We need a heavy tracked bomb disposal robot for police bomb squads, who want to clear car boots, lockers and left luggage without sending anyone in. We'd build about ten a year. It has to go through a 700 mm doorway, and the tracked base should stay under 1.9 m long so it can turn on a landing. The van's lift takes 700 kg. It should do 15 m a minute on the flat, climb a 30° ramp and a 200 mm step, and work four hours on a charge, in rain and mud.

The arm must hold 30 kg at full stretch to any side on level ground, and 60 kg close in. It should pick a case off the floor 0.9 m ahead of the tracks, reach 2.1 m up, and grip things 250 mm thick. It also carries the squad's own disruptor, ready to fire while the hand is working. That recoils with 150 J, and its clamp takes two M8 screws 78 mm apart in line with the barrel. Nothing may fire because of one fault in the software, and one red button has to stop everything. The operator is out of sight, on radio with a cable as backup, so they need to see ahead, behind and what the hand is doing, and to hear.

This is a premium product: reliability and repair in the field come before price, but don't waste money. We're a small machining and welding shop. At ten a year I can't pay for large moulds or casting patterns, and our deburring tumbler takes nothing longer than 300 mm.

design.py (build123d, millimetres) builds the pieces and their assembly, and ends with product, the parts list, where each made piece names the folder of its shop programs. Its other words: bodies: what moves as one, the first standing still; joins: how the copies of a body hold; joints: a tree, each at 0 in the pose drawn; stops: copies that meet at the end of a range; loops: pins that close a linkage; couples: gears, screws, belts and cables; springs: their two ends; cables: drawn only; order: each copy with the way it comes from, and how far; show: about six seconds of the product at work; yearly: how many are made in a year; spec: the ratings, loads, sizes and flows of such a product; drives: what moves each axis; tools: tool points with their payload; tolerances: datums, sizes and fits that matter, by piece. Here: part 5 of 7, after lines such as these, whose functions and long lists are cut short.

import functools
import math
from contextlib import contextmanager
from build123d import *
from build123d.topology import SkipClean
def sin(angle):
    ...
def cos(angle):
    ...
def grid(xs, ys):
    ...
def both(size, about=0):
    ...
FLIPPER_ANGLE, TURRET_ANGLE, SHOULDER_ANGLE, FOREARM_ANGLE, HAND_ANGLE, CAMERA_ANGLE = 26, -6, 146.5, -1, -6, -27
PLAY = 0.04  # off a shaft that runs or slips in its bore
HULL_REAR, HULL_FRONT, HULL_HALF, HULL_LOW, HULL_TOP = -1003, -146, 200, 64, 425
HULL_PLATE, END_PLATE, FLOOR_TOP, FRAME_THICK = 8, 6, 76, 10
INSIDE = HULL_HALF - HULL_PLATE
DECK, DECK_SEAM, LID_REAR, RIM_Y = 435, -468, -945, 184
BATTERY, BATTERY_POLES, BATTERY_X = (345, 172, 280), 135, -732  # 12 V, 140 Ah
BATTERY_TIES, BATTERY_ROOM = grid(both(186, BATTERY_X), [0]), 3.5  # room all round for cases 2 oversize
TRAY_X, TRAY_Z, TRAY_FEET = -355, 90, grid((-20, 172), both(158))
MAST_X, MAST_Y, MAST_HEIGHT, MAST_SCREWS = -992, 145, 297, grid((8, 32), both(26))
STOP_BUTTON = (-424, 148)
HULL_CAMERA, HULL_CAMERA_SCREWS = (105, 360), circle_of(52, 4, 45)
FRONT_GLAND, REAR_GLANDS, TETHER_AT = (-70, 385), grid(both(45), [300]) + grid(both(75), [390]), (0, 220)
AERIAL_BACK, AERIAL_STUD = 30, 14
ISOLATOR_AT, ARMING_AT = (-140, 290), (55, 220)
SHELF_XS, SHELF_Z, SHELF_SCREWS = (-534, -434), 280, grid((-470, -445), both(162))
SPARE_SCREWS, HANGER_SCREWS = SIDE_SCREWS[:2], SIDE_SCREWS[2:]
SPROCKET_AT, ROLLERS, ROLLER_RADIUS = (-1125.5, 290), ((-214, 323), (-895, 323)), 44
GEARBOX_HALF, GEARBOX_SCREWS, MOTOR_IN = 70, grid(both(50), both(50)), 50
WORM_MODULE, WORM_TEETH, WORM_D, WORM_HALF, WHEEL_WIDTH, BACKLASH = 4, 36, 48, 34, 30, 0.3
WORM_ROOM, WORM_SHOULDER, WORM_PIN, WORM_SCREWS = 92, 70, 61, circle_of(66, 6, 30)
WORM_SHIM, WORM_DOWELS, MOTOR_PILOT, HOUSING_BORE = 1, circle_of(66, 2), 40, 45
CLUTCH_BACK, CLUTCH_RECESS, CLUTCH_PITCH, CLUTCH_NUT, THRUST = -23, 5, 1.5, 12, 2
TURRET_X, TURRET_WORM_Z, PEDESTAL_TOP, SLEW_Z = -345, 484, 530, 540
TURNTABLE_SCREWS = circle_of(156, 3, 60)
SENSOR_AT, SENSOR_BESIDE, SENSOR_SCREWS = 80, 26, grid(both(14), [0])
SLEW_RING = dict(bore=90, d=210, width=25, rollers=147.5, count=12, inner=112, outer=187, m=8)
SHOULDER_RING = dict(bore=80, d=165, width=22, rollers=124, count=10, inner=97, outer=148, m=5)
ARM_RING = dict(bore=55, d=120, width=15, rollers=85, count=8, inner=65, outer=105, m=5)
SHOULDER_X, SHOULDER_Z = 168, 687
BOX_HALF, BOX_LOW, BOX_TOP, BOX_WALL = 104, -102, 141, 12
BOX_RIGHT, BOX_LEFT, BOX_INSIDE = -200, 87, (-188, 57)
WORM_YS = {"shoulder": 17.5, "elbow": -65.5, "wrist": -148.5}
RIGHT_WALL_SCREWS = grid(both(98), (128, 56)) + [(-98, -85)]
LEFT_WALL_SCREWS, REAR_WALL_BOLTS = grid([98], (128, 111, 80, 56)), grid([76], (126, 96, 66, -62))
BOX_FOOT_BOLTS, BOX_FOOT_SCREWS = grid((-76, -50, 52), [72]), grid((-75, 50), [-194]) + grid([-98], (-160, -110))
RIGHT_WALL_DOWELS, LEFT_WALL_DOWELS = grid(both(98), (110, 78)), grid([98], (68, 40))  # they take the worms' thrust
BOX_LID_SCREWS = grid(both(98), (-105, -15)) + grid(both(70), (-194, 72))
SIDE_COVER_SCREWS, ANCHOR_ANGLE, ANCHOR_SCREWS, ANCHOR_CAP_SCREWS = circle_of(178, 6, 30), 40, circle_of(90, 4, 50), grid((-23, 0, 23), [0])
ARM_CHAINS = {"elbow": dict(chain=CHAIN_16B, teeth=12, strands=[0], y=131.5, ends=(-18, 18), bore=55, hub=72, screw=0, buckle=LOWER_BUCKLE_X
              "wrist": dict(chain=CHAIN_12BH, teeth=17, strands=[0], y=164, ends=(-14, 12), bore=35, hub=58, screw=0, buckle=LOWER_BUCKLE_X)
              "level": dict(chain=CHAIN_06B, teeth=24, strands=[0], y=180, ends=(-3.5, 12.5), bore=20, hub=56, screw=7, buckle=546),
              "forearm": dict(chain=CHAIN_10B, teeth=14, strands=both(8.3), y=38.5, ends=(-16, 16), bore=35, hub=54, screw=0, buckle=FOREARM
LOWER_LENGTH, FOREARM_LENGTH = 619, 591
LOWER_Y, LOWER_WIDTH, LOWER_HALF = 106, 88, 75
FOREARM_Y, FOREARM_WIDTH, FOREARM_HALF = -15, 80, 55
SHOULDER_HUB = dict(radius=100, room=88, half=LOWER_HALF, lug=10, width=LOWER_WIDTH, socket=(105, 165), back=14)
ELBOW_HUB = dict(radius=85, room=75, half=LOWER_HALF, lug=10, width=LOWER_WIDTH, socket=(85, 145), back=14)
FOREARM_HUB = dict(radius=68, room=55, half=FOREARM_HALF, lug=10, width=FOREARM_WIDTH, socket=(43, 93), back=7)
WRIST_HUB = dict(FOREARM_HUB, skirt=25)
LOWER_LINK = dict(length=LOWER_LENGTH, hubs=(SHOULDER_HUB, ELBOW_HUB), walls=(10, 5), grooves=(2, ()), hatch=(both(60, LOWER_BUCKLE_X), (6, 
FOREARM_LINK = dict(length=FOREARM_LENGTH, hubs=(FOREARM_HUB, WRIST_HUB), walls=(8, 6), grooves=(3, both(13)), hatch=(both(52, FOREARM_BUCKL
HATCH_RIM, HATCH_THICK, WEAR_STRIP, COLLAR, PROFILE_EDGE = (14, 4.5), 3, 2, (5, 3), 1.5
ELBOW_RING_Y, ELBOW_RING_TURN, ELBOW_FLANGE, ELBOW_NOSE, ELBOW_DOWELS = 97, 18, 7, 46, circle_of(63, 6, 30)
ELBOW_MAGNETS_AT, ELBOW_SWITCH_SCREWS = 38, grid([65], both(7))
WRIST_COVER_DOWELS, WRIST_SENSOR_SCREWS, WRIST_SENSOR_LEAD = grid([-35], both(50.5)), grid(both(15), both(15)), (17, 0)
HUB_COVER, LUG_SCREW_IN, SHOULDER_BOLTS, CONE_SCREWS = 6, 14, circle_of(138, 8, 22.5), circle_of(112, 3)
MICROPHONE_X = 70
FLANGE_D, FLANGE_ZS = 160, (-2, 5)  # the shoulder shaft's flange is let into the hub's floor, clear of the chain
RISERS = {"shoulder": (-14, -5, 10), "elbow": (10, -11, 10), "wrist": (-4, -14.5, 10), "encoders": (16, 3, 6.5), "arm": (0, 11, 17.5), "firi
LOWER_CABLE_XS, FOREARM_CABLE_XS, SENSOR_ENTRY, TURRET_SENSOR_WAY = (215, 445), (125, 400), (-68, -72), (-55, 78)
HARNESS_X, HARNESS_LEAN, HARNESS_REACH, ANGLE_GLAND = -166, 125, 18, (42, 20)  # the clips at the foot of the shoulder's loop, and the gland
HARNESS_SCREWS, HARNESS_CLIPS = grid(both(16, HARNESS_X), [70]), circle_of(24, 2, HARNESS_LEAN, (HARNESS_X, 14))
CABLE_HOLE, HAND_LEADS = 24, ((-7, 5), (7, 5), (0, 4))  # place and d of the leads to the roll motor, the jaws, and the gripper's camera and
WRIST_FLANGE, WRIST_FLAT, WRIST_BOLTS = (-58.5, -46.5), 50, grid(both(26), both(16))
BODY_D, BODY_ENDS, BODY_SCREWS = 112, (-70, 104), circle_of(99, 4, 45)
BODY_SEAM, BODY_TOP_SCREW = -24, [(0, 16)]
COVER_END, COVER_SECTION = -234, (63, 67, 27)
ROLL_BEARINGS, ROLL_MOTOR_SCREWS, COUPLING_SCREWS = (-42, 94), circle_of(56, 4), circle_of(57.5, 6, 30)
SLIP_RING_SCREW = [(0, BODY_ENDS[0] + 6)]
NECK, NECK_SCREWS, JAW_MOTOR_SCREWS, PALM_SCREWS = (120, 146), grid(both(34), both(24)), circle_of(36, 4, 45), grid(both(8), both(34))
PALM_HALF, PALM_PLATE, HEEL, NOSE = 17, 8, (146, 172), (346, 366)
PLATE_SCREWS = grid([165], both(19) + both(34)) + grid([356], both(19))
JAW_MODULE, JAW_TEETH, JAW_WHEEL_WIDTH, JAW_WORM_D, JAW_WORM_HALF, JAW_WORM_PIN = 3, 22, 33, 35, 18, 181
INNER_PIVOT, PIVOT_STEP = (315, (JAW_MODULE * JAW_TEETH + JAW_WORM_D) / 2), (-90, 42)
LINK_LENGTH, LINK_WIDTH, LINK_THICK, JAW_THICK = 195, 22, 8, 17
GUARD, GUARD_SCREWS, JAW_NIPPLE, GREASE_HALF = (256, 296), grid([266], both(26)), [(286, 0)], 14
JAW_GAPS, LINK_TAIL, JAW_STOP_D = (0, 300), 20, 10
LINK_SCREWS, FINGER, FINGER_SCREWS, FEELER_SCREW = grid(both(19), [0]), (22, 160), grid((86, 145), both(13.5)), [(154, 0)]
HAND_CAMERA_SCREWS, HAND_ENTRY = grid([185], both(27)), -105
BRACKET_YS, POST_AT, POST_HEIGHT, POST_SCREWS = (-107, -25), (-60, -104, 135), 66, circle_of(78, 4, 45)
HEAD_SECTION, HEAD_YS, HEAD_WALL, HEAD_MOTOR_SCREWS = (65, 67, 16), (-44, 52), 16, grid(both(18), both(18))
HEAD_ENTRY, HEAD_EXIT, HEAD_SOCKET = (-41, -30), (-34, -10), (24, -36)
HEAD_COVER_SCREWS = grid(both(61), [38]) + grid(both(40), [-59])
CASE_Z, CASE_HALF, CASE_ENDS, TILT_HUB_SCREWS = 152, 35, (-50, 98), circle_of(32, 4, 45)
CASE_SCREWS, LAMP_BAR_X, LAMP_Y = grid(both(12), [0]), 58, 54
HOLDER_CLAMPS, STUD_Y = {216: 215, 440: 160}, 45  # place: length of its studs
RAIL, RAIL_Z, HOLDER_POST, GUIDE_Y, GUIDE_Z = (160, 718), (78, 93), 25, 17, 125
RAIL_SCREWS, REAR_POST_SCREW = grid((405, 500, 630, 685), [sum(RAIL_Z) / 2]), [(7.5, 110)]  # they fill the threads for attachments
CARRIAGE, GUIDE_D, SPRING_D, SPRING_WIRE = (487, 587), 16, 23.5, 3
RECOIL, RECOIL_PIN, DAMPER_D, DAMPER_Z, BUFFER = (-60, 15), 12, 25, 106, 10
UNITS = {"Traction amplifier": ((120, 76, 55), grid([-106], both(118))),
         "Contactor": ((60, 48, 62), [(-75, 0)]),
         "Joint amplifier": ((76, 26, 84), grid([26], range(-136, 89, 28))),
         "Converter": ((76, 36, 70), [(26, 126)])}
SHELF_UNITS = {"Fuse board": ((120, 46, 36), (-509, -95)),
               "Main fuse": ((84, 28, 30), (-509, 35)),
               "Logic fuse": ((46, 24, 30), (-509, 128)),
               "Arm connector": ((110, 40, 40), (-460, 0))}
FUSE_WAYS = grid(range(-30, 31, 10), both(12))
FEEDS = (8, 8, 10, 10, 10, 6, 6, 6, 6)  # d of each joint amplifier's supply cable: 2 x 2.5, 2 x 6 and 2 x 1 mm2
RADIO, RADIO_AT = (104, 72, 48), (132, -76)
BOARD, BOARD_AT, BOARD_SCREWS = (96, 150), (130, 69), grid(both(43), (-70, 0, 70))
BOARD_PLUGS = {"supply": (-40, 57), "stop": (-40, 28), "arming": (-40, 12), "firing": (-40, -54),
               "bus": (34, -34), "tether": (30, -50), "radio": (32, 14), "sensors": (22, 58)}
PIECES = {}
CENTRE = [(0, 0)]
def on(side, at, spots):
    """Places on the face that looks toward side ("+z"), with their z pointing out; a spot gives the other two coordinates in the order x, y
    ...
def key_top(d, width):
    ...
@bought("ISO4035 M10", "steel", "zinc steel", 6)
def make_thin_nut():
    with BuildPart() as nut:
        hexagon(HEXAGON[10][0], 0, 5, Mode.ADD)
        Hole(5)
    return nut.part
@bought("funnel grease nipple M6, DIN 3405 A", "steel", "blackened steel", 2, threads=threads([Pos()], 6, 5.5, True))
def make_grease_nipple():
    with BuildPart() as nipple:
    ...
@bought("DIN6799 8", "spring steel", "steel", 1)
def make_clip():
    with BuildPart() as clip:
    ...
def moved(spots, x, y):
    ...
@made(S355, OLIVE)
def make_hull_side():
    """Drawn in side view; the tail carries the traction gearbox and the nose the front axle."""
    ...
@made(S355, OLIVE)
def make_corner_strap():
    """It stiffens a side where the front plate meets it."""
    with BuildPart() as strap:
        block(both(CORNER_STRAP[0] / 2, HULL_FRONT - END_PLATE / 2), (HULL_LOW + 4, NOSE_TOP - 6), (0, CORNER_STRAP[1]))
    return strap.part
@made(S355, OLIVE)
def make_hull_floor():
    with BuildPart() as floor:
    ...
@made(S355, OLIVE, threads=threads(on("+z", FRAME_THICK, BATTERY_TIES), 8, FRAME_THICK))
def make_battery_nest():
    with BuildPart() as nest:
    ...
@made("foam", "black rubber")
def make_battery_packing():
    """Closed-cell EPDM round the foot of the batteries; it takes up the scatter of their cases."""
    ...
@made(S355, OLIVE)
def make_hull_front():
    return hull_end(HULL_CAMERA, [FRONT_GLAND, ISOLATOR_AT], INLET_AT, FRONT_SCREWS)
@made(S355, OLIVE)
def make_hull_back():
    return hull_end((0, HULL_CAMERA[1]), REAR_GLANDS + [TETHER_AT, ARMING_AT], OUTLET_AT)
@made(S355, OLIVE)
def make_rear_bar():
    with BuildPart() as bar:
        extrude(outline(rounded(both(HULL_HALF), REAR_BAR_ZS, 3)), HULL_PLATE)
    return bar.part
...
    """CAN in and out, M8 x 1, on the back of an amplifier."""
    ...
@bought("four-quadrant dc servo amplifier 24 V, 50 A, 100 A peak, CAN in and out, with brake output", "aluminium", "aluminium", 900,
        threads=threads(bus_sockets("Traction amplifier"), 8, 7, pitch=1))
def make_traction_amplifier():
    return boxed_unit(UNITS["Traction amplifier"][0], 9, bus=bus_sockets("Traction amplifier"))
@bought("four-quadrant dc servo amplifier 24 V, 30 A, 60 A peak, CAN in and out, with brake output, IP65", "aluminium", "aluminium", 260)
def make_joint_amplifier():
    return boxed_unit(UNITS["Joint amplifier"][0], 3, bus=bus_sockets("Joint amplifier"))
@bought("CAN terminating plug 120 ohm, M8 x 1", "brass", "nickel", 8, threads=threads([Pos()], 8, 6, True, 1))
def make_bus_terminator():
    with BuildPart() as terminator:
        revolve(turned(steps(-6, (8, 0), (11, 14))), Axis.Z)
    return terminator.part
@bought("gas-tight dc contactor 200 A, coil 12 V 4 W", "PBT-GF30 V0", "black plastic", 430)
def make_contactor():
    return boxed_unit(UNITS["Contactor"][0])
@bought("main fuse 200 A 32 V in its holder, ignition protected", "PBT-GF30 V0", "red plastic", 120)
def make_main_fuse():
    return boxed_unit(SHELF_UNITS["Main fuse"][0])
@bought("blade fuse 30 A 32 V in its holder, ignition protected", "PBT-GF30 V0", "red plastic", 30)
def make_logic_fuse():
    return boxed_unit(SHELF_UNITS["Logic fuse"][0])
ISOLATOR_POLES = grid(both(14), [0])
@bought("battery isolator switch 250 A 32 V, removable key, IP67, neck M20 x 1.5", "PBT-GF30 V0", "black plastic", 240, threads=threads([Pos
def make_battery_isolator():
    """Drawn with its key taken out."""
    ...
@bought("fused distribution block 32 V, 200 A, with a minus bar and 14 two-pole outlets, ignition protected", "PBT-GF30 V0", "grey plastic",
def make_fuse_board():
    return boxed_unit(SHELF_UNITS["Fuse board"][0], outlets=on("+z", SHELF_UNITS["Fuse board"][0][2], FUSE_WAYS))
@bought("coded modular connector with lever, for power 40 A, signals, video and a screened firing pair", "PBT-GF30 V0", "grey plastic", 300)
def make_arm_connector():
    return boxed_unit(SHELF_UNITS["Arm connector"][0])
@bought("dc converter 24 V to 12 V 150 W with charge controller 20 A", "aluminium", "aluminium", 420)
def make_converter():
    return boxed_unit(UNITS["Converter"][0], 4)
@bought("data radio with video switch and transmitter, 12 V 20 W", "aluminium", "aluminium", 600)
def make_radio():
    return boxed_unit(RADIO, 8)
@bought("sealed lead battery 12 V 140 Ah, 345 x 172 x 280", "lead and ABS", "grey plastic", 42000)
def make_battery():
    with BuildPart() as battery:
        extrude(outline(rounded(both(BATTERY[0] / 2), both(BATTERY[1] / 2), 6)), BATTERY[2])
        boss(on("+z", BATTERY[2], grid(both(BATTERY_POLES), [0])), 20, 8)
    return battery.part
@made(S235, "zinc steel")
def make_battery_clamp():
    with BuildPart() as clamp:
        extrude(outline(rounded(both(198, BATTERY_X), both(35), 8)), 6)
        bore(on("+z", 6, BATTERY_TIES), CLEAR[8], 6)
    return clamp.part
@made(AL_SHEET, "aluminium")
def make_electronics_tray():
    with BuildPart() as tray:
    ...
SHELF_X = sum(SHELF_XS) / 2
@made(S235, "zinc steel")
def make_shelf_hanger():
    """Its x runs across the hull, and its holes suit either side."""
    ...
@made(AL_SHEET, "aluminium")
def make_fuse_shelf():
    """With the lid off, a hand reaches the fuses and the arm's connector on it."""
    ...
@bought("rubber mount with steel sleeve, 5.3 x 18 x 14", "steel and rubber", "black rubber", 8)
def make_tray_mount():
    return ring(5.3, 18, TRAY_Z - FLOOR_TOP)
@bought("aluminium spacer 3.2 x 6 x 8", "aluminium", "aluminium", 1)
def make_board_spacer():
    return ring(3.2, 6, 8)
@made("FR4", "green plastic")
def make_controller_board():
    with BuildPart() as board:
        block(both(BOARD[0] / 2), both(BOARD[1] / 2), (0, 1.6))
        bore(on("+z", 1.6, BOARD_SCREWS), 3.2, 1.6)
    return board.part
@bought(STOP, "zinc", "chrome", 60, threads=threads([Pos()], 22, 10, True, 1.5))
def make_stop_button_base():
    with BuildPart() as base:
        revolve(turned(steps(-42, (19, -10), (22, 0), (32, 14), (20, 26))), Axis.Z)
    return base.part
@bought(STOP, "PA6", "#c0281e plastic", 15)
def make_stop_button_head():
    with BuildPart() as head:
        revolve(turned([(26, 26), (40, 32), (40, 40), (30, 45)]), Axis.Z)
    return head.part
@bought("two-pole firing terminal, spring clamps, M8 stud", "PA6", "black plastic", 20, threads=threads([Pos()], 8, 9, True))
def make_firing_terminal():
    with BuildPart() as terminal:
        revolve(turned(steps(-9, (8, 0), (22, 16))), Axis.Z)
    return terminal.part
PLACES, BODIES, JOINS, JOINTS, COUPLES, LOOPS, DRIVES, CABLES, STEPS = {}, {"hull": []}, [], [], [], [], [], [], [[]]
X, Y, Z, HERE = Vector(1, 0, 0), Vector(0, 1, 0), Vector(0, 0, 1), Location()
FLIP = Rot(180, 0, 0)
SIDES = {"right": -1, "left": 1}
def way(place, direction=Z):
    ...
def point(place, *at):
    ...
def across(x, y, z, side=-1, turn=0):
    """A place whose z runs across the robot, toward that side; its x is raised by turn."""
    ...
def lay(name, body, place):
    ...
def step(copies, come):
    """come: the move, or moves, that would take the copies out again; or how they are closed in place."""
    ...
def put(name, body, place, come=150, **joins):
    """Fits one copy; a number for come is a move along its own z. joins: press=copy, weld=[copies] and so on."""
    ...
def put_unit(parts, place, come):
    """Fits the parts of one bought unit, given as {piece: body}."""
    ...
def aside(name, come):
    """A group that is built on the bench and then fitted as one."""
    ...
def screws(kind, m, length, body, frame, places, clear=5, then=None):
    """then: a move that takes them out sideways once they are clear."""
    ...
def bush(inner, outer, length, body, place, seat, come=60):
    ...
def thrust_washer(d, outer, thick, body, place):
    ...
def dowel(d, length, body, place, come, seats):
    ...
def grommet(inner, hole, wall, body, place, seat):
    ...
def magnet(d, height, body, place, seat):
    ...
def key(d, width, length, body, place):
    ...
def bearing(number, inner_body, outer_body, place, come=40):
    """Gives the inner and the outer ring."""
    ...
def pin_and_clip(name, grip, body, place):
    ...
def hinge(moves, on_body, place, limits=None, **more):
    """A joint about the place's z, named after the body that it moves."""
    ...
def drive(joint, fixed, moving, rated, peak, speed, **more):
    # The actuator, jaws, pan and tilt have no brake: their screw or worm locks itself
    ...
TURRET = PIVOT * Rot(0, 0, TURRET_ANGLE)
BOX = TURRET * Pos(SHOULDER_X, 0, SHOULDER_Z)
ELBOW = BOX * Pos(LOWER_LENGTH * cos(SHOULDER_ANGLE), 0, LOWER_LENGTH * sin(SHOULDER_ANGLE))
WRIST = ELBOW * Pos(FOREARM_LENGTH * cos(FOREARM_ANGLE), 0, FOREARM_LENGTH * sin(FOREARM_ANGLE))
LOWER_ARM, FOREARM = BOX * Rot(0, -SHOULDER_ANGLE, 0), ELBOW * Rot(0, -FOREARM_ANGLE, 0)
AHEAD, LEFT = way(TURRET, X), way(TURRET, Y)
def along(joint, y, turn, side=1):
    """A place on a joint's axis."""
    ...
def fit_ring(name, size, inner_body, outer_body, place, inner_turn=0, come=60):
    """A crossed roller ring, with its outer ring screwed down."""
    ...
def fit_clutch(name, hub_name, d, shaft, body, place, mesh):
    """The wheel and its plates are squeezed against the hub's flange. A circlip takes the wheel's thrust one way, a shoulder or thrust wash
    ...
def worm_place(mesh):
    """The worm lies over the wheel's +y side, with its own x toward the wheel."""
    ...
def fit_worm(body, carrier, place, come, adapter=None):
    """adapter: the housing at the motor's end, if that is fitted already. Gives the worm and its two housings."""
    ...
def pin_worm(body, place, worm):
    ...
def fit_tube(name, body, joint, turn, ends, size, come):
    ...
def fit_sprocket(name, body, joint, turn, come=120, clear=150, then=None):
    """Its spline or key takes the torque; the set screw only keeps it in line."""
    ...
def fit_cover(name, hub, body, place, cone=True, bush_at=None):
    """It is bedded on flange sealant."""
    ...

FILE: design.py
def fit_profile(name, link, body, place, hub):
    """Gives the profile, and the collar for its far hub. The wear strips line the side walls, beside the chains."""
    (near, far), (start, end), (low, high), window = link["hubs"], profile_ends(link), link["strip"], link["hatch"][0]
    inside = near["half"] - PLAY - link["walls"][0]
    with aside(name.lower(), way(place) * 150):
        profile = put(f"{name} profile", body, place)
        for side, y, first, last in (("-y", inside, start, end), ("+y", -inside, start, window[0]), ("+y", -inside, window[1], end)):
            strip = f"Wear strip {high - low}x{last - first}"
            PIECES[strip] = {"bought": f"self-adhesive nylon wear strip {high - low} x {WEAR_STRIP}, {last - first} long", "material": "PA6", "finish": "white plastic"}
            put(strip, body, place * on(side, y, [(first, (low + high) / 2)])[0], way(place, X) * (end - first + 10), glue=profile)
    put(f"{name} collar", body, place * on("+x", near["socket"][1], CENTRE)[0], end, glue=hub)
    return profile, put(f"{name} collar", body, place * on("+x", link["length"] - far["socket"][1] - COLLAR[1], CENTRE)[0], 80)


def fit_hatch(name, link, body, place):
    """With it off, spanners reach the turnbuckles' sleeves and lock nuts."""
    face = place * on("-y", PLAY - link["hubs"][0]["half"], CENTRE)[0]
    put(f"{name} gasket", body, face, 20)
    put(f"{name} hatch", body, face * Pos(0, 0, 2), 20)
    screws("Button", 4, 12, body, face, on("+z", 2 + HATCH_THICK, hatch_screws(link)))


def fasten_lugs(size, length, body, place, hub, profile):
    for hole in lug_dowels(size):
        dowel(10, length, body, place * hole * Pos(0, 0, -length), length + 5, [hub, profile])
    screws("Button", 8, length, body, place, lug_screws(size))


def end_washer(name, body):
    """At the end of that shaft; it is picked to leave the end play."""
    y, *size = THRUST_FACES[name]
    thrust_washer(*size, THRUST, body, along(BOX, y + THRUST, 0, -1))

def fit_shoulder_box():
    """Gives each axis's motor, and the lower arm's hub."""
    wheels, worms, motors, pins = {}, {}, {}, []
    meshes = {name: along(BOX, y, 0, -1) for name, y in WORM_YS.items()}
    with aside("shoulder box", Z * 150):
        left = put("Box left wall", "turret", BOX)
        fit_ring("Shoulder", SHOULDER_RING, "shoulder", "turret", along(BOX, BOX_LEFT - 20, 0), -SHOULDER_ANGLE)
        put("Shoulder seal", "shoulder", along(BOX, BOX_LEFT + 2, 0))
        hub = along(BOX, LOWER_Y, SHOULDER_ANGLE)
        shoulder_hub = put("Shoulder hub", "shoulder", hub)
        shaft = fit_tube("Shoulder shaft", "shoulder", BOX, SHOULDER_ANGLE, SHAFT_ENDS["shoulder"], (55, 60, 30), LEFT * 240)
        screws("Sunk", 5, 40, "shoulder", hub, on("+z", FLANGE_ZS[1], ring_holes(SHOULDER_RING, "inner")))
        screws("Sunk", 8, 20, "shoulder", hub, on("+z", FLANGE_ZS[1], SHOULDER_BOLTS))
        put("Drain valve", "shoulder", hub * hub_drain(SHOULDER_HUB)[0], 20)
        wheels["shoulder"] = fit_clutch("shoulder", "Large clutch hub", 75, shaft, "shoulder", along(BOX, WORM_YS["shoulder"], SHOULDER_ANGLE, -1), meshes["shoulder"])
        for before, name, size in (("shoulder", "elbow", (35, 39, 30)), ("elbow", "wrist", (20, 23, 20))):
            body = f"{name} shaft"
            shaft = fit_tube(f"{name.title()} drive shaft", body, BOX, SHOULDER_KEYS[name], SHAFT_ENDS[name], size, LEFT * 400)
            end_washer(before, body)
            wheels[name] = fit_clutch(name, f"{name.title()} clutch hub", ARM_CHAINS[name]["bore"], shaft, body, along(BOX, WORM_YS[name], SHOULDER_KEYS[name], -1), meshes[name])
        with aside("box base", Z * -100):
            base = put("Box base", "turret", BOX)
            for y in WORM_YS.values():
                sensor = BOX * Pos(0, y + SENSOR_BESIDE, BOX_LOW)
                put("Encoder head", "turret", sensor)
                screws("Cap", 4, 12, "turret", sensor, on("+z", 6, SENSOR_SCREWS))
        with aside("worm drives", Z * 260):
            rear = put("Box rear wall", "turret", BOX)
            for name in WORM_YS:
                cross = worm_place(meshes[name])
                adapter = put("Motor adapter", "turret", cross * Pos(0, 0, -WORM_ROOM), 200)
                motors[name] = put_unit({"Arm gearhead": "turret", "Arm motor": "turret", "Arm motor brake": "turret", "Arm motor shaft": f"{name} worm"}, cross * Pos(0, 0, -BOX_HALF) * FLIP, 350)
                screws("Cap", 6, 45, "turret", cross, on("+z", -WORM_SHOULDER, WORM_SCREWS), 170)
                worms[name], (_, housing) = fit_worm(f"{name} worm", "turret", cross, AHEAD * 200, adapter)
                pins += [dowel(6, 16, "turret", cross * Pos(*spot, WORM_ROOM - 10), 20, housing) for spot in WORM_DOWELS]
                pin_worm(f"{name} worm", cross, worms[name])
        screws("Cap", 8, 25, "turret", BOX, on("-x", -BOX_HALF, REAR_WALL_BOLTS))
        front = put("Box front wall", "turret", BOX, AHEAD * 80, press=pins)
        right = put("Box right wall", "turret", BOX, LEFT * -60)
        for wall, places in ((right, on("-y", BOX_INSIDE[0] + 12, RIGHT_WALL_DOWELS)), (left, on("+y", BOX_INSIDE[1] - 12, LEFT_WALL_DOWELS))):
            for place in places:
                dowel(6, 24, "turret", BOX * place, 45, [wall, front if place.position.X > 0 else rear])
        screws("Sunk", 10, 35, "turret", BOX, on("-z", BOX_LOW - 15, BOX_FOOT_BOLTS))
        screws("Button", 6, 25, "turret", BOX, on("-z", BOX_LOW - 15, BOX_FOOT_SCREWS))
        screws("Cap", 6, 20, "turret", BOX, on("-y", BOX_RIGHT, RIGHT_WALL_SCREWS))
        screws("Button", 6, 40, "turret", BOX, on("+y", BOX_LEFT, LEFT_WALL_SCREWS))
        for name in WORM_YS:
            screws("Button", 6, 25, "turret", worm_place(meshes[name]), on("+z", BOX_HALF, WORM_SCREWS))
        put("Box lid", "turret", BOX * Pos(0, 0, BOX_TOP))
        screws("Cap", 5, 16, "turret", BOX, on("+z", BOX_TOP + 6, BOX_LID_SCREWS))
        for y in WORM_YS.values():
            put("Grease nipple", "turret", BOX * Pos(0, y, BOX_TOP + 6), 20)
        cover, anchor = along(BOX, BOX_RIGHT, 0, -1), along(BOX, BOX_RIGHT - 6, ANCHOR_ANGLE, -1)
        put("Anchor rod", "turret", along(BOX, 0, SHOULDER_KEYS["level"]), -420)
        end_washer("wrist", "turret")
        key(20, 6, 20, "turret", anchor * Pos(0, 0, 3))
        put("Side cover", "turret", cover)
        screws("Button", 8, 16, "turret", cover, on("+z", 6, SIDE_COVER_SCREWS))
        put("Rod anchor", "turret", anchor)
        screws("Button", 6, 12, "turret", anchor, on("+z", 6, ANCHOR_SCREWS))
        put("Anchor cap", "turret", anchor * Pos(0, 0, 14))
        screws("Button", 6, 10, "turret", anchor, on("+z", 17, ANCHOR_CAP_SCREWS))
        put("Turntable", "turret", TURRET * Pos(0, 0, SLEW_Z + SLEW_RING["width"]), -60)
        screws("Cap", 3, 18, "turret", TURRET, on("+z", SHOULDER_Z + BOX_LOW, TURNTABLE_SCREWS))
    screws("Cap", 8, 30, "turret", TURRET, on("+z", SHOULDER_Z + BOX_LOW, ring_holes(SLEW_RING, "inner")))
    for z in (-12, -6):
        put("Turret plug", "turret", TURRET * Pos(0, 0, SHOULDER_Z + BOX_LOW + z), 30, glue=base)
    put("Harness bracket", "turret", BOX * Pos(HARNESS_X, 0, BOX_LOW) * Rot(0, 0, 90), 260)
    screws("Button", 5, 12, "turret", BOX, on("+z", BOX_LOW + 4, HARNESS_SCREWS))
    for x, z in HARNESS_CLIPS:
        place = BOX * across(x, HARNESS_BRACKET["points"][1][0] - HARNESS_BRACKET["thick"], z, -1, HARNESS_LEAN + 180)
        put("Harness clip", "turret", place, 300)
        screws("Button", 5, 6, "turret", place, [Pos(0, 0, 2)], 300)
    put("Gland", "turret", BOX * on("-x", -BOX_HALF, [SENSOR_ENTRY])[0], 200)
    for name, joint in zip(WORM_YS, ("shoulder", "elbow shaft", "wrist shaft")):
        COUPLES.append({"follows": f"{name} worm", "drive": joint, "ratio": WORM_TEETH, "between": [worms[name], wheels[name]]})
    return motors, shoulder_hub


def fit_arm():
    """The bodies are named after the joints that move them: shoulder is the lower arm, elbow the forearm, wrist the hand."""
    motors, shoulder_hub = fit_shoulder_box()
    near = {name: fit_sprocket(name, body, BOX, turn) for (name, turn), body in zip(SHOULDER_KEYS.items(), ("elbow shaft", "wrist shaft", "turret"))}
    root = along(BOX, LOWER_Y, SHOULDER_ANGLE)
    knee = root * far_end(LOWER_LENGTH, LOWER_WIDTH, False)
    fore = along(ELBOW, FOREARM_LEFT, FOREARM_ANGLE, -1)
    tip = fore * far_end(FOREARM_LENGTH, FOREARM_WIDTH, True)
    lower, collar = fit_profile("Lower arm", LOWER_LINK, "shoulder", root, shoulder_hub)
    put("Angle gland", "shoulder", root * LOWER_ENTRY[0] * Rot(0, 0, -90), 20)
    grommet(RISERS["arm"][2], CABLE_HOLE, LOWER_LINK["walls"][1], "shoulder", root * LOWER_EXIT[0], lower)
    fasten_lugs(SHOULDER_HUB, 20, "shoulder", root, shoulder_hub, lower)
    for place in LOWER_CLIPS:
        put("Cable clip", "shoulder", root * place, 15)
    screws("Button", 5, 6, "shoulder", root, [place * Pos(0, 0, 2) for place in LOWER_CLIPS])
    with aside("elbow", way(root, X) * 150):
        elbow_hub = put("Elbow hub", "shoulder", knee)
        outer_turn = SHOULDER_ANGLE + ELBOW_RING_TURN
        fit_ring("Shoulder", SHOULDER_RING, "elbow", "shoulder", along(ELBOW, ELBOW_RING_Y, outer_turn, -1), FOREARM_ANGLE - outer_turn)
        shaft = fit_tube("Elbow shaft", "elbow", ELBOW, FOREARM_ANGLE, SHAFT_ENDS["forearm"], (35, 39, 30), LEFT * 170)
        axis = along(ELBOW, 0, FOREARM_ANGLE)
        screws("Sunk", 5, 16, "elbow", axis, on("+z", ELBOW_RING_Y + ELBOW_FLANGE, ring_holes(SHOULDER_RING, "inner")))
        for place in ELBOW_MAGNETS:
            magnet(5, 2, "elbow", axis * place, shaft)
        put("Elbow end switch", "shoulder", knee, 100)
        screws("Cap", 3, 10, "shoulder", knee, on("+z", 5, ELBOW_SWITCH_SCREWS))
        put("Shoulder seal", "elbow", along(ELBOW, ELBOW_FACE, 0, -1))
        forearm_hub = put("Forearm hub", "elbow", fore)
        for spot in ELBOW_DOWELS:
            dowel(8, 20, "elbow", fore * Pos(*spot, -20), 110, [forearm_hub, shaft])
        screws("Sunk", 5, 20, "elbow", fore, on("+z", 0, ring_holes(SHOULDER_RING, "inner")))
        fit_tube("Wrist idler shaft", "wrist idler", ELBOW, ELBOW_KEYS["wrist"], SHAFT_ENDS["idler"], (20, 23, 20), LEFT * 170)
        put("Camera shaft", "camera post", along(ELBOW, 0, ELBOW_KEYS["level"]), 300)
        far = {name: fit_sprocket(name, body, ELBOW, turn, clear=35, then=LEFT * 100) for (name, turn), body in zip(ELBOW_KEYS.items(), ("elbow", "wrist idler", "camera post"))}
        idler = fit_sprocket("forearm", "wrist idler", ELBOW, ELBOW_KEYS["wrist"], -170, 80)
    fasten_lugs(ELBOW_HUB, 20, "shoulder", knee, elbow_hub, lower)
    JOINS.append([collar, elbow_hub, "glue"])
    put("Microphone", "shoulder", knee * on("+y", ELBOW_HUB["radius"], [(MICROPHONE_X, LUG_SCREW_IN)])[0], 30)
    # No sprocket turns fully round in its link, so each chain is closed and tensioned by a turnbuckle that stays in one straight run.
    # The level chain's is set in the open elbow hub, with the lower arm laid right back; the others through the hatches, with the elbow folded and the wrist straight
    chains = {name: put(piece, "shoulder", along(BOX, ARM_CHAINS[name]["y"], SHOULDER_ANGLE, -1), "wound") for name, piece in zip(LOWER_PINS, ("Elbow chain", "Lower arm chain", "Level chain"))}
    fit_hatch("Lower arm", LOWER_LINK, "shoulder", root)
    fit_cover("Shoulder cover", SHOULDER_HUB, "shoulder", root)
    fit_cover("Elbow cover", ELBOW_HUB, "shoulder", knee, bush_at=0)
    upper, collar = fit_profile("Forearm", FOREARM_LINK, "elbow", fore, forearm_hub)
    put("Gland", "elbow", fore * FOREARM_ENTRY[0], 20)
    put("Lead plug", "elbow", fore * FOREARM_EXIT[0] * FLIP, -15, glue=upper)
    put("Drain valve", "elbow", fore * hub_drain(FOREARM_HUB)[0], 20)
    wrist_hub = put("Wrist hub", "elbow", tip, way(fore, X) * 100, glue=collar)
    fasten_lugs(FOREARM_HUB, 18, "elbow", fore, forearm_hub, upper)
    fasten_lugs(WRIST_HUB, 18, "elbow", tip, wrist_hub, upper)
    put("Arm seal", "elbow", tip * Pos(0, 0, -15), -40)
    fit_hand()
    screws("Cap", 5, 30, "elbow", tip, on("+z", 0, ring_holes(ARM_RING, "inner")))
    last = fit_sprocket("forearm", "wrist", WRIST, WRIST_KEY, clear=9, then=LEFT * 50)
    chain = put("Forearm chain", "elbow", along(WRIST, ARM_CHAINS["forearm"]["y"], FOREARM_ANGLE + 180, -1), "wound")
    fit_hatch("Forearm", FOREARM_LINK, "elbow", fore)
    fit_cover("Forearm cover", FOREARM_HUB, "elbow", fore, False, -0.3)
    cover, face = fit_cover("Wrist cover", WRIST_HUB, "elbow", tip, False, HUB_COVER - 10), tip * Pos(0, 0, FOREARM_WIDTH + HUB_COVER)
    for spot in WRIST_COVER_DOWELS:
        dowel(5, 14, "elbow", face * Pos(*spot, -14), 20, [cover, wrist_hub])
    put("Sensor seat", "elbow", face, 20)
    put("Wrist sensor", "elbow", face * Pos(0, 0, 5), 20)
    screws("Cap", 3, 16, "elbow", face, on("+z", 11, WRIST_SENSOR_SCREWS))
    folded_by = FOREARM_ANGLE - SHOULDER_ANGLE
    hinge("shoulder", "turret", along(BOX, BOX_LEFT - 9, 0, -1), [-SHOULDER_ANGLE, 180 - SHOULDER_ANGLE])
    # Keep-out zone: the hand's tail and the camera lie in one plane. By the absolute encoders, the controller lets the forearm stand between 45 and 160 degrees
    # of elevation only while the wrist is bent by 80 or more, either way; else it stops that axis. The tail then clears the camera at any pan and tilt
    hinge("elbow", "shoulder", along(ELBOW, LOWER_Y - 18, 0, -1), [-150 - folded_by, 10 - folded_by])
    hinge("wrist", "elbow", along(WRIST, FOREARM_Y - 22, 0, -1), both(90, FOREARM_ANGLE - HAND_ANGLE))
    hinge("elbow shaft", "turret", along(BOX, 0, 0, -1))
    hinge("wrist shaft", "turret", along(BOX, 0, 0, -1))
    hinge("wrist idler", "elbow", along(ELBOW, LOWER_Y, 0, -1))
    hinge("camera post", "shoulder", along(ELBOW, LOWER_Y, 0, -1))
    # The chains start on the turret, so forearm, hand and camera post keep their attitude. The elbow's shaft turns by shoulder + elbow,
    # and the wrist's by shoulder + elbow + wrist; each is listed with its own joint only
    COUPLES.extend([{"follows": "elbow shaft", "drive": "elbow", "between": [near["elbow"], far["elbow"]], "belt": chains["elbow"]},
                    {"follows": "wrist idler", "drive": "wrist", "between": [idler, last], "belt": chain},
                    {"follows": "wrist shaft", "drive": "wrist idler", "between": [near["wrist"], far["wrist"]], "belt": chains["wrist"]},
                    {"follows": "camera post", "drive": "shoulder", "ratio": -1, "between": [far["level"], near["level"]], "belt": chains["level"], "planet": True}])
    # At full reach with 30 kg the joints bear 1100, 550 and 210 N m; each worm wheel takes only its difference to the next: 550, 340 and 210.
    drive("shoulder", motors["shoulder"][0], motors["shoulder"][-1], 1200, 1600, 8)
    drive("elbow", motors["elbow"][0], motors["elbow"][-1], 900, 1200, 8, **{"with": "shoulder"})
    drive("wrist", motors["wrist"][0], motors["wrist"][-1], 400, 600, 8, **{"with": "elbow"})  # and with the shoulder


HAND = WRIST * Pos(0, ROLL_Y, 0) * Rot(0, -HAND_ANGLE, 0)
ROLL = HAND * Rot(0, 90, 0)
POST = ELBOW * Pos(*POST_AT)
CAMERA_HEAD = POST * Pos(0, 0, POST_HEIGHT + HEAD_SECTION[1])
CAMERA = CAMERA_HEAD * Rot(0, -CAMERA_ANGLE, 0)
HOLDER = FOREARM * Pos(0, FOREARM_Y + FOREARM_WIDTH / 2, 0)
SPRINGS, STOPS = [], []

def stud(m, length, body, place, come):
    PIECES[f"Stud M{m}x{length}"] = {"bought": f"ROD M{m}x{length}", "finish": "zinc steel"}
    return put(f"Stud M{m}x{length}", body, place, come)


def nut(m, body, place, come):
    PIECES[f"Lock nut M{m}"] = {"bought": f"ISO7040 M{m}", "finish": "zinc steel"}
    return put(f"Lock nut M{m}", body, place, come)


def fit_finger(name, side, worm):
    """A parallelogram of two link pairs; the inner pair is screwed to a worm wheel. Gives its two pivots and a guiding link."""
    inner = HAND * Pos(INNER_PIVOT[0], side * INNER_PIVOT[1], 0)
    outer = inner * Pos(PIVOT_STEP[0], side * PIVOT_STEP[1], 0)
    driving, guiding, jaw = "jaws" if side > 0 else "right driving link", f"{name} guiding link", f"{name} jaw"
    faces = [turn * Pos(0, 0, JAW_THICK / 2 + 0.2) for turn in (HERE, FLIP)]
    with aside(f"{name} finger", way(HAND, Y) * side * 120):
        wheel = put("Jaw wheel", driving, inner * Rot(0, 0, 90 - 90 * side - JAW_WHEEL_CLOCK))
        bush(12, 14, 15, driving, inner * Pos(0, 0, -7.5), wheel, 40)
        for face in faces:
            put("Driving link", driving, inner * face, 30)
            screws("Sunk", 8, 16, driving, inner * face, on("+z", LINK_THICK, LINK_SCREWS))
        tip = inner * Pos(LINK_LENGTH, 0, 0) * (HERE if side > 0 else FLIP)
        put("Jaw", jaw, tip, way(tip, Y) * 60)
        with aside(guiding, way(tip, Y) * 60):
            put("Link spacer", guiding, outer * faces[1] * Pos(LINK_LENGTH - 45, 0, 0) * FLIP)
            for face in faces:
                tailed = put("Guiding link", guiding, outer * face, 30)
                screws("Sunk", 8, 16, guiding, outer * face, [Pos(LINK_LENGTH - 45, 0, LINK_THICK)])
        for link, body in ((inner, driving), (outer, guiding)):
            pin_and_clip("Jaw pin", JAW_THICK + 2 * LINK_THICK + 0.6, body, link * faces[0] * Pos(LINK_LENGTH, 0, LINK_THICK))
        grip = tip * on("-y", -16, CENTRE)[0]
        plate = put("Jaw plate", jaw, grip, 15)
        screws("Button", 4, 18, jaw, tip, on("+y", -2, FINGER_SCREWS))
        foil = put("Force sensor", jaw, grip * Pos(0, 0, 5), 15, glue=plate)
        put("Jaw pad", jaw, grip * Pos(0, 0, 5.5), 15, glue=foil)
        put("Feeler", jaw, tip * on("+x", FINGER[1] - 12, [(-9, 0)])[0], 30)
        screws("Set", 3, 5, jaw, tip, on("+y", -2.5, FEELER_SCREW))
    hinge(driving, "roll", inner, JAW_RANGE if side > 0 else None)
    hinge(guiding, "roll", outer)
    hinge(jaw, driving, inner * Pos(LINK_LENGTH, 0, 0))
    LOOPS.append({"between": [jaw, guiding], "at": point(outer, LINK_LENGTH, 0, 0), "axis": tuple(way(HAND))})
    COUPLES.append({"follows": "jaw worm", "drive": "jaws", "ratio": -JAW_TEETH, "between": [worm, wheel]} if side > 0 else
                   {"follows": driving, "drive": "jaw worm", "ratio": 1 / JAW_TEETH, "between": [wheel, worm]})
    return (inner, outer), tailed


def fit_gripper():
    thread = ROLL * Pos(0, 0, INNER_PIVOT[0]) * Rot(0, 0, 90 - (90 - JAW_WHEEL_CLOCK) * JAW_TEETH)
    put("Gripper neck", "roll", ROLL)
    motor = [lay("Jaw motor", "roll", ROLL * Pos(0, 0, NECK[1] - 6)), lay("Jaw motor shaft", "jaw worm", thread * Pos(0, 0, NECK[1] - 6 - INNER_PIVOT[0]))]
    step(motor, way(ROLL) * -80)
    screws("Sunk", 4, 14, "roll", ROLL, on("+z", NECK[1], JAW_MOTOR_SCREWS))
    heel = put("Palm heel", "roll", HAND, way(ROLL) * 60)
    screws("Cap", 6, 30, "roll", ROLL, on("-z", NECK[0] + 6.5, PALM_SCREWS))
    put("Flanged bush", "roll", ROLL * Pos(0, 0, HEEL[1]), 60, press=heel)
    with aside("jaw worm", way(ROLL) * 60):
        worm = put("Jaw worm", "jaw worm", thread)
        put("Worm guard", "roll", HAND, way(ROLL) * -160)
    dowel(5, 24, "jaw worm", thread * on("+x", -12, [(0, JAW_WORM_PIN - INNER_PIVOT[0])])[0], 30, worm)
    with aside("palm nose", way(ROLL) * 40):
        put("Flanged bush", "roll", ROLL * Pos(0, 0, NOSE[0]) * FLIP, 30, press=put("Palm nose", "roll", HAND))
    spindle = put("Roll spindle", "roll", ROLL, -160)
    screws("Cap", 6, 30, "roll", ROLL, on("+z", NECK[1] - 6.5, NECK_SCREWS))
    plates = []
    for face in (HAND * Pos(0, 0, PALM_HALF), HAND * FLIP * Pos(0, 0, PALM_HALF)):
        plates.append(put("Palm plate", "roll", face, 60))
        screws("Sunk", 6, 20, "roll", face, on("+z", PALM_PLATE, PLATE_SCREWS + GUARD_SCREWS))
        put("Grease nipple", "roll", face * on("+z", PALM_PLATE, JAW_NIPPLE)[0], 20)
    top = Pos(0, 0, PALM_HALF + PALM_PLATE)
    for name in ("left", "right"):
        pivots, link = fit_finger(name, SIDES[name], worm)
        for pivot in pivots:
            pin_and_clip("Palm pin", 2 * (PALM_HALF + PALM_PLATE) + 0.2, "roll", pivot * top)
        pin = dowel(JAW_STOP_D, 2 * (PALM_HALF + PALM_PLATE), "roll", HAND * Pos(JAW_STOP.X, SIDES[name] * JAW_STOP.Y) * top * FLIP, -60, plates)
        STOPS.append({"joint": "jaws", "at": JAW_RANGE[1], "between": [link, pin]})
    put("Gripper camera", "roll", HAND * top, 60)
    screws("Button", 4, 12, "roll", HAND * top, on("+z", 4, HAND_CAMERA_SCREWS))
    hinge("jaw worm", "roll", thread)
    drive("jaws", *motor, 275, 400, 4.4)
    return spindle


def fit_hand():
    with aside("hand", LEFT * -150):
        body = put("Wrist body", "wrist", ROLL)
        screws("Button", 6, 8, "wrist", ROLL, on("-x", -BODY_D / 2, BODY_TOP_SCREW))
        rings = [bearing("6813", "roll", "wrist", ROLL * Pos(0, 0, z), come) for z, come in zip(ROLL_BEARINGS, (-60, 40))]
        with aside("gripper", way(ROLL) * 170):
            spindle = fit_gripper()
        JOINS.extend(join for inner, outer in rings for join in ([inner, spindle, "press"], [outer, body, "press"]))
        coupling = put("Roll coupling", "roll", ROLL, -60)
        screws("Cap", 4, 16, "roll", ROLL, on("-z", ROLL_BEARINGS[0] - 8, COUPLING_SCREWS))
        _, rotor = put_unit({"Slip ring stator": "wrist", "Slip ring rotor": "roll"}, ROLL, -30)
        JOINS.append([rotor, coupling, "glue"])  # retaining compound
        screws("Set", 4, 6, "wrist", ROLL, on("+y", 84.9 / 2 + 6, SLIP_RING_SCREW))
        with aside("roll drive", way(ROLL) * -60):
            put("Roll motor plate", "wrist", ROLL)
            face = ROLL * Pos(0, 0, BODY_ENDS[0] - 12)
            motor = put_unit({"Roll motor": "wrist", "Roll motor shaft": "roll"}, face, -60)
            screws("Sunk", 5, 20, "wrist", ROLL, on("+z", BODY_ENDS[0], ROLL_MOTOR_SCREWS))
            key(16, 5, 20, "roll", face * Pos(0, 0, 28))
        screws("Cap", 6, 22, "wrist", ROLL, on("-z", BODY_ENDS[0] - 12, BODY_SCREWS))
        cover = put("Hand cover", "wrist", ROLL, -170)
        put("Lead plug", "wrist", HAND * on("-y", COVER_SECTION[0], [(HAND_ENTRY, 0)])[0], -15, glue=cover)
        screws("Button", 6, 12, "wrist", ROLL, HAND_COVER_SCREWS)
        shaft = put("Wrist shaft", "wrist", along(WRIST, 0, WRIST_KEY), 30)
        magnet(8, 3, "wrist", along(WRIST, FOREARM_LEFT + HUB_COVER, 0), shaft)
        flange = along(WRIST, WRIST_FLANGE[1], HAND_ANGLE)
        screws("Sunk", 8, 25, "wrist", flange, on("+z", 0, WRIST_BOLTS))
        put("Wrist shim", "wrist", flange)
        fit_ring("Arm", ARM_RING, "elbow", "wrist", flange * Pos(0, 0, 1.5), HAND_ANGLE - FOREARM_ANGLE, 150)
    hinge("roll", "wrist", ROLL, [-180, 180])
    drive("roll", *motor, 60, 90, 30)


def fit_head_axis(name, carrier, moving, housing, face, spigot):
    """Bearing and gear motor behind one face of the head. The spigot and the motor's shaft belong to the other body."""
    inner, outer = bearing("3904", spigot, "pan", face * Pos(0, 0, -13), 30)
    JOINS.append([outer, housing, "press"])
    motor = put_unit({"Head motor": "pan", "Head motor shaft": spigot}, face * Pos(0, 0, -HEAD_WALL), [way(face) * -30, LEFT * -100])
    screws("Sunk", 4, 25, "pan", face, on("+z", 0, HEAD_MOTOR_SCREWS))
    hinge(name, carrier, moving, both(180) if name == "pan" else both(90, -CAMERA_ANGLE))
    drive(name, *motor[::-1 if name == "pan" else 1], 3.5, 5, 40)
    return inner


def fit_camera_head():
    seat = along(ELBOW, BRACKET_YS[1], 0, -1)
    key(20, 6, 40, "camera post", seat * Pos(0, 0, BRACKET_WIDTH / 2))
    put("Camera bracket", "camera post", seat)
    screws("Set", 6, 20, "camera post", seat, on("+x", key_top(20, 6) + 20, [(0, BRACKET_WIDTH / 2)]), 20, LEFT * -150)
    put("Camera cone", "camera post", seat * Pos(0, 0, BRACKET_WIDTH))
    screws("Cap", 6, 30, "camera post", seat, [Pos(0, 0, BRACKET_WIDTH + 18)])
    post = put("Camera post", "camera post", POST, 50)
    screws("Cap", 5, 16, "camera post", POST, on("+z", 8, POST_SCREWS))
    with aside("camera head", Z * 100):
        housing = put("Head housing", "pan", CAMERA_HEAD)
        JOINS.append([fit_head_axis("pan", "camera post", CAMERA_HEAD, housing, CAMERA_HEAD * HEAD_FACES[0], "camera post"), post, "glue"])  # retaining compound
        put("Head socket", "pan", CAMERA_HEAD * on("-x", -HEAD_SECTION[0], [HEAD_SOCKET])[0], 20)
        side = CAMERA_HEAD * across(0, HEAD_YS[1], 0, 1, 90)
        hub = side * Pos(0, 0, 20) * FLIP
        put("Tilt hub", "tilt", hub, -50, press=fit_head_axis("tilt", "pan", hub, housing, side, "tilt"))
        screws("Set", 5, 12, "tilt", hub, on("+x", 15, [(0, 12)]))
        grommet(9, 13, HEAD_WALL, "pan", CAMERA_HEAD * on("+y", HEAD_YS[1], [HEAD_ENTRY])[0], housing)
        grommet(4, 7, 8, "pan", CAMERA_HEAD * on("+z", HEAD_SECTION[1], [HEAD_EXIT])[0], housing)
        cover = CAMERA_HEAD * across(0, HEAD_YS[0], 0)
        put("Head cover", "pan", cover)
        screws("Cap", 4, 12, "pan", cover, on("+z", 4, HEAD_COVER_SCREWS))
        case = CAMERA * Pos(0, 0, CASE_Z)
        with aside("camera", LEFT * 160):
            put("Camera case", "tilt", case)  # its caps and the head's cover are bedded on flange sealant
            put("Zoom camera", "tilt", case, way(case, X) * 150)
            with aside("case front", way(case, X) * 40):
                put("Camera window", "tilt", case * CASE_CAPS[0], way(case, X) * -30, glue=put("Case front", "tilt", case * CASE_CAPS[0]))
            back = put("Case back", "tilt", case * CASE_CAPS[1], way(case, X) * -40)
            grommet(8.5, 12.5, 17, "tilt", case * CASE_CAPS[1] * on("+x", 7, [(0, -12)])[0], back)
            screws("Button", 3, 8, "tilt", case, [cap * place for cap in CASE_CAPS for place in CASE_CAP_SCREWS])
            bar = CAMERA * Pos(LAMP_BAR_X, 0, CASE_FLOOR - 5) * Rot(0, 0, 90)
            put("Tilt arm", "tilt", CAMERA * Rot(0, 0, 90), -40)
            put("Lamp bar", "tilt", bar, -40)
            screws("Button", 5, 16, "tilt", CAMERA, on("-z", CASE_FLOOR - 5, CAMERA_SCREWS))
            for y in both(LAMP_Y):
                put("Lamp", "tilt", CAMERA * Pos(LAMP_BAR_X, y, CASE_FLOOR), 80)
            screws("Button", 5, 12, "tilt", bar, on("-z", 0, grid(both(LAMP_Y), [0])))
        screws("Button", 4, 12, "tilt", CAMERA, on("+y", HEAD_YS[1] + 25, TILT_HUB_SCREWS))
    screws("Set", 5, 12, "camera post", POST, on("+x", 15, [(0, POST_HEIGHT - 8)]), 25)


def fit_holder():
    ahead = way(HOLDER, X)
    lengthwise = lambda x: [HOLDER * place for place in on("+x", x, GUIDES)]
    with aside("disruptor holder", Z * 250):
        rail = put("Holder rail", "elbow", HOLDER)
        for x, length in HOLDER_CLAMPS.items():
            put("Holder foot", "elbow", HOLDER * Pos(x, 0, 0), -40)
            screws("Sunk", 8, 35, "elbow", HOLDER, on("+z", RAIL_Z[1], grid([x], both(GUIDE_Y))))
            for y in both(STUD_Y):
                stud(8, length, "elbow", HOLDER * Pos(x, y, RAIL_Z[0]), -40)
        put("Holder rear post", "elbow", HOLDER * Pos(POST_XS[0], 0, 0))
        put("Firing terminal", "elbow", HOLDER * Pos(POST_XS[0], 0, 0) * FIRING_TERMINAL[0], 30)
        for rod, spring in zip(lengthwise(RAIL[0] + HOLDER_POST - 18), lengthwise(RAIL[0] + HOLDER_POST)):
            put("Guide rod", "elbow", rod, 40)
            SPRINGS.append({"copy": put("Recoil spring", "elbow", spring, 560), "from": ["elbow", point(spring, 0, 0, 0)], "to": ["recoil", point(spring, 0, 0, SPRING_LENGTHS[0])]})
        damper = HOLDER * on("+x", RAIL[0] + HOLDER_POST, [(0, DAMPER_Z)])[0]
        with aside("carriage", ahead * 550):
            carriage = put("Recoil carriage", "recoil", HOLDER)
            buffer = put("Recoil buffer", "recoil", damper * Pos(0, 0, SPRING_LENGTHS[0] - BUFFER), -20, glue=carriage)
            cylinder, _ = put_unit({"Damper body": "elbow", "Damper rod": "recoil"}, damper, -30)
        nut(8, "elbow", damper * Pos(0, 0, -HOLDER_POST) * FLIP, 20)
        pin = dowel(RECOIL_PIN, 32, "elbow", HOLDER * on("+z", RAIL_Z[0], RETURN_STOP)[0], -35, rail)
        for spring in lengthwise(CARRIAGE[1]):
            SPRINGS.append({"copy": put("Return spring", "elbow", spring, 140), "from": ["recoil", point(spring, 0, 0, 0)], "to": ["elbow", point(spring, 0, 0, SPRING_LENGTHS[1])]})
        put("Holder front post", "elbow", HOLDER * Pos(POST_XS[1], 0, 0) * Rot(0, 0, 180), ahead * 40)
        screws("Sunk", 8, 30, "elbow", HOLDER, on("-z", RAIL_Z[0], grid(POST_XS, both(GUIDE_Y))))
        screws("Button", 5, 6, "elbow", HOLDER, on("-y", -30, RAIL_SCREWS + moved(REAR_POST_SCREW, POST_XS[0], 0)))
    for x in HOLDER_CLAMPS:
        strap = HOLDER * Pos(x, 0, -FOREARM_HALF) * FLIP
        put("Holder strap", "elbow", strap, HOLDER_CLAMPS[x] - 130)
        for y in both(STUD_Y):
            nut(8, "elbow", strap * Pos(0, y, 12), HOLDER_CLAMPS[x] - 142)
    hinge("recoil", "elbow", lengthwise(CARRIAGE[0])[0], list(RECOIL), type="slide")
    STOPS.extend({"joint": "recoil", "at": end, "between": pair} for end, pair in zip(RECOIL, ([buffer, cylinder], [carriage, pin])))


TRAY = Pos(TRAY_X, 0, TRAY_Z + 6)


def fit_box(name, size, place):
    put(name, "hull", place)
    screws("Button", 4, 8, "hull", place, on("+z", 3, ears(size)))


def fit_supply():
    for spot in moved(TRAY_FEET, TRAY_X, 0):
        put("Tray mount", "hull", Pos(*spot, FLOOR_TOP), 40)
    with aside("electronics", [Z * 55, X * -345, Z * 300]):
        put("Electronics tray", "hull", Pos(TRAY_X, 0, TRAY_Z))
        for name, (size, spots) in UNITS.items():
            for spot in spots:
                fit_box(name, size, TRAY * Pos(*spot))
        put("Bus terminator", "hull", PLACES["Traction amplifier"][1] * bus_sockets("Traction amplifier")[1], 20)
        fit_box("Radio", RADIO, TRAY * Pos(*RADIO_AT) * Rot(0, 0, 90))
        board = TRAY * Pos(*BOARD_AT, 8)
        for spot in BOARD_SCREWS:
            put("Board spacer", "hull", board * Pos(*spot, -8))
        put("Controller board", "hull", board)
        screws("Button", 3, 16, "hull", board, on("+z", 1.6, BOARD_SCREWS))
    screws("Cap", 5, 25, "hull", TRAY, on("+z", 0, TRAY_FEET))
    for side in SIDES.values():
        put("Shelf hanger", "hull", Pos(SHELF_X, 0, 0) * Rot(0, 0, 90 * side), [Y * -45 * side, X * 95, Z * 200])
        screws("Button", 5, 12, "hull", HERE, on("+y" if side > 0 else "-y", side * HULL_HALF, HANGER_SCREWS))
    with aside("fuses", [X * 95, Z * 200]):
        put("Fuse shelf", "hull", Pos(0, 0, SHELF_Z))
        for name, (size, spot) in SHELF_UNITS.items():
            fit_box(name, size, Pos(*spot, SHELF_Z + 6) * Rot(0, 0, 90))
    screws("Button", 5, 10, "hull", HERE, on("+z", SHELF_Z + 6, SHELF_SCREWS), then=X * 90)
    put("Battery isolator", "hull", on("-x", HULL_FRONT - END_PLATE, [ISOLATOR_AT])[0], [X * -60, Z * 200])
    put("Battery packing", "hull", Pos(0, 0, FLOOR_TOP), 400, glue="Battery nest-1")
    for y in both(BATTERY[1] / 2 + 0.1):
        put("Battery", "hull", Pos(BATTERY_X, y, FLOOR_TOP), 400)
    for spot in BATTERY_TIES:
        stud(8, 300, "hull", Pos(*spot, FLOOR_TOP + 301), [Z * 12, Vector(BATTERY_X - spot[0], 0, 0) * 0.04, Z * 400])
    put("Battery clamp", "hull", Pos(0, 0, FLOOR_TOP + BATTERY[2]), [Z * 30, X * 30, Z * 100])
    for spot in BATTERY_TIES:
        nut(8, "hull", Pos(*spot, FLOOR_TOP + BATTERY[2] + 6), [Z * 20, Vector(BATTERY_X - spot[0], 0, 0) * 0.2, Z * 100])


# ---- Cables ----


def run(body, frame, *points):
    return [(body, Vector(point(frame, *at))) for at in points]


def headings(route):
    legs = [(b - a).normalized() for (_, a), (_, b) in zip(route, route[1:])]
    return [(a + b).normalized() for a, b in zip(legs[:1] + legs, legs + legs[-1:])]


def cable(d, *runs, finish="black rubber"):
    route = sum(runs, [])
    CABLES.append({"d": d, "finish": finish, "through": [[body, tuple(at), tuple(heading)] for (body, at), heading in zip(route, headings(route))]})


def strand(route, radius, angle):
    """One cable's way in a bundle that follows the route."""
    side, shifted = Vector(cos(angle), sin(angle), 0), []
    for (body, at), heading in zip(route, headings(route)):
        side = (side - heading * side.dot(heading)).normalized()
        shifted.append((body, at + side * radius))
    return shifted


def plug(name, end, number=0, rise=30):
    """Out of one of the two sockets of a unit."""
    length, _, height = RADIO if name == "Radio" else (UNITS | SHELF_UNITS)[name][0]
    return run("hull", PLACES[name][number], *[(end * (length / 2 - 13), 0, height + 8 + z) for z in (0, rise)])


def off_shelf(name, end, y):
    """From a unit on the shelf, down over its front edge."""
    start, edge = plug(name, end), SHELF_XS[1]
    return start + run("hull", HERE, ((start[0][1].X + edge + 20) / 2, y, 392), (edge + 20, y, 350), (edge + 30, y, SHELF_Z))


def fused_way(number):
    """From one outlet of the fuse board, down over the shelf's front edge."""
    top, edge = SHELF_UNITS["Fuse board"][0][2] + 8, SHELF_XS[1]
    start, layer = run("hull", PLACES["Fuse board"][0], *[(*FUSE_WAYS[number], top + z) for z in (0, 15)]), 14 * (number % 2)
    y = start[0][1].Y
    return start + run("hull", HERE, (edge - 35, y, 378 + layer), (edge + 12 + layer, y, 335), (edge + 14 + layer, y, SHELF_Z - 10))


def bus(name, number, socket):
    return run("hull", PLACES[name][number] * bus_sockets(name)[socket], (0, 0, -7), (0, 0, 3))


def header(name):
    return run("hull", PLACES["Controller board"][0], *[(*BOARD_PLUGS[name], z) for z in (1.6, 70)])


def jumper(d, start, end, **more):
    a, b = start[-1][1], end[-1][1]
    cable(d, start, run("hull", HERE, ((a.X + b.X) / 2, (a.Y + b.Y) / 2, max(a.Z, b.Z) + (b - a).length / 4)), end[::-1], **more)


def wire_hull():
    hull = functools.partial(run, "hull", HERE)
    pole = lambda number, end: run("hull", PLACES["Battery"][number], *[(end * BATTERY_POLES, 0, BATTERY[2] + z) for z in (8, 18)])
    cable(12, pole(0, -1), hull((-867, -50, 402), (-867, 50, 402)), pole(1, -1)[::-1], finish="red rubber")
    cable(12, pole(1, 1), hull((-555, 76, 402)), plug("Main fuse", 1)[::-1], finish="red rubber")
    cable(12, pole(0, 1), hull((-555, -108, 402)), plug("Fuse board", -1)[::-1])
    isolator = [run("hull", PLACES["Battery isolator"][0], (*spot, 95), (*spot, 59)) for spot in ISOLATOR_POLES]
    cable(12, plug("Main fuse", -1), hull((-465, 0, 395), (-390, -60, 385), (-315, -150, 300)), isolator[0], finish="red rubber")
    cable(12, plug("Contactor", -1), hull((-405, -25, 245), (-310, -110, 285)), isolator[1], finish="red rubber")
    cable(12, plug("Contactor", 1), off_shelf("Fuse board", 1, -56)[::-1], finish="red rubber")
    cable(5, plug("Contactor", -1), hull((-415, 70, 235)), off_shelf("Logic fuse", -1, 108)[::-1], finish="red rubber")
    cable(5, off_shelf("Logic fuse", 1, 120), plug("Converter", -1)[::-1], finish="red rubber")
    cable(5, off_shelf("Fuse board", -1, -115), hull((-385, 0, 235)), plug("Converter", -1)[::-1])
    jumper(4, plug("Converter", 1), header("supply"))
    jumper(4, plug("Converter", 1), plug("Radio", 1, rise=50))
    jumper(3, header("radio"), plug("Radio", 1), finish="grey rubber")
    for number, outlet in enumerate((0, 12)):
        cable(13, fused_way(outlet), hull((-420, -20, 232), (-414, 80, 228)) * number, plug("Traction amplifier", 1, number)[::-1])
    for number, d in enumerate(FEEDS):
        cable(d, fused_way(number + 3), plug("Joint amplifier", -1, number)[::-1])
    # The CAN bus runs from the controller board through every amplifier in turn, and has 120 ohm at each end
    back, last = bus("Joint amplifier", 0, 0)[1][1].X - 13, len(FEEDS) - 1
    cable(4, header("bus"), hull((-240, 74, 225), (-360, 74, 225), (back, 84, 190)), bus("Joint amplifier", last, 0)[::-1], finish="grey rubber")
    for number in range(last, 0, -1):
        start, end = bus("Joint amplifier", number, 1), bus("Joint amplifier", number - 1, 0)
        cable(4, start, hull((back, *tuple((start[1][1] + end[1][1]) / 2)[1:])), end[::-1], finish="grey rubber")
    cable(4, bus("Joint amplifier", 0, 1), hull((-398, -146, 166), (-500, -146, 172), (-546, -132, 156)), bus("Traction amplifier", 0, 0)[::-1], finish="grey rubber")
    cable(4, bus("Traction amplifier", 0, 1), hull((-546, -100, 127), (-530, 0, 134), (-546, 100, 141)), bus("Traction amplifier", 1, 0)[::-1], finish="grey rubber")
    button = hull(*[(*STOP_BUTTON, DECK - z) for z in (42, 90)])
    cable(4, header("stop"), hull((-320, 140, 250)), button[::-1], finish="grey rubber")
    cable(4, button, plug("Contactor", 1)[::-1], finish="grey rubber")
    cable(4, header("arming"), hull((-320, 130, 250)), button[::-1], finish="grey rubber")
    cable(4, header("arming"), hull((-370, 100, 320), (-450, 100, 380), (-570, 45, 382), (-915, 45, 382), (-945, 50, 335), (-940, 55, 250), (HULL_REAR + 45, *ARMING_AT), (HULL_REAR + 30, *ARMING_AT)), finish="grey rubber")
    video = plug("Radio", -1, rise=70)
    for number, side in enumerate(SIDES.values()):
        (y, z), (aerial_y, aerial_z), socket_y = REAR_GLANDS[number], REAR_GLANDS[number + 2], side * (INSIDE - 2 * MOTOR_IN - 8)
        cable(12, plug("Traction amplifier", -1, number), hull((-544, side * 130, 250), (-546, side * 140, 340), (-585, side * 140, 380), (-890, side * 140, 380), (-935, side * 90, 335), (-965, y, z), (HULL_REAR, y, z),
                                                              (-1035, y, z), (-1085, side * 22, 325), (SPROCKET_AT[0], side * 55, SPROCKET_AT[1] + 60), (SPROCKET_AT[0], socket_y, SPROCKET_AT[1] + 60)))
        foot = (MAST_X - AERIAL_BACK, side * MAST_Y)
        cable(7, video, hull((-330, side * 110 - 50, 330), (-520, side * 155, 390), (-580, side * 158, 394), (-860, side * 158, 394), (-915, side * 140, 392), (-965, aerial_y, aerial_z), (HULL_REAR, aerial_y, aerial_z), (-1030, aerial_y, aerial_z),
                             (-1048, aerial_y, 420), (-1042, side * 130, 480), (*foot, 600), (*foot, HULL_TOP + MAST_HEIGHT + 10 - AERIAL_STUD)))
    cable(4, video, hull((-240, 20, 320), (HULL_FRONT - 50, *HULL_CAMERA), (HULL_FRONT - 16, *HULL_CAMERA)))
    cable(4, video, hull((-400, -90, 340), (-540, -20, 375), (-930, 0, 375), (HULL_REAR + 40, 0, HULL_CAMERA[1]), (HULL_REAR + 16, 0, HULL_CAMERA[1])))
    tether = hull((-370, 88, 320), (-450, 88, 376), (-570, 24, 380), (-915, 22, 380), (-948, 18, 335), (-945, 5, 255), (HULL_REAR + 36, *TETHER_AT), (HULL_REAR + 12, *TETHER_AT))
    for k, (d, start) in enumerate(((6, plug("Converter", 1)), (4, header("tether")), (4, video))):  # charge, commands and video
        cable(d, start, strand(tether, 3.2, 120 * k))
    cable(8, plug("Joint amplifier", 1, 1), hull((-260, -80, 340), (HULL_FRONT - 45, *FRONT_GLAND), (HULL_FRONT, *FRONT_GLAND), (HULL_FRONT + 30, *FRONT_GLAND), (-75, -72, 430)),
          run("actuator", PLACES["Actuator housing"][0], (18, 78, 68), (30, 86, 40), (30, 86, 17)))
    cable(7, off_shelf("Arm connector", -1, -45), plug("Joint amplifier", 1, 0)[::-1])
    cable(7, plug("Arm connector", 1), hull((-430, 0, 380), (-425, -90, 350), (*DECK_GLAND, 385), (*DECK_GLAND, HULL_TOP), (*DECK_GLAND, DECK + 22), (-452, -132, 472), (-545, -104, 470), (-580, -100, 492)),
          run("hull", PLACES["Turret motor"][0] * TURRET_MOTOR_AXIS, (52, 0, 264), (52, 0, 244)))
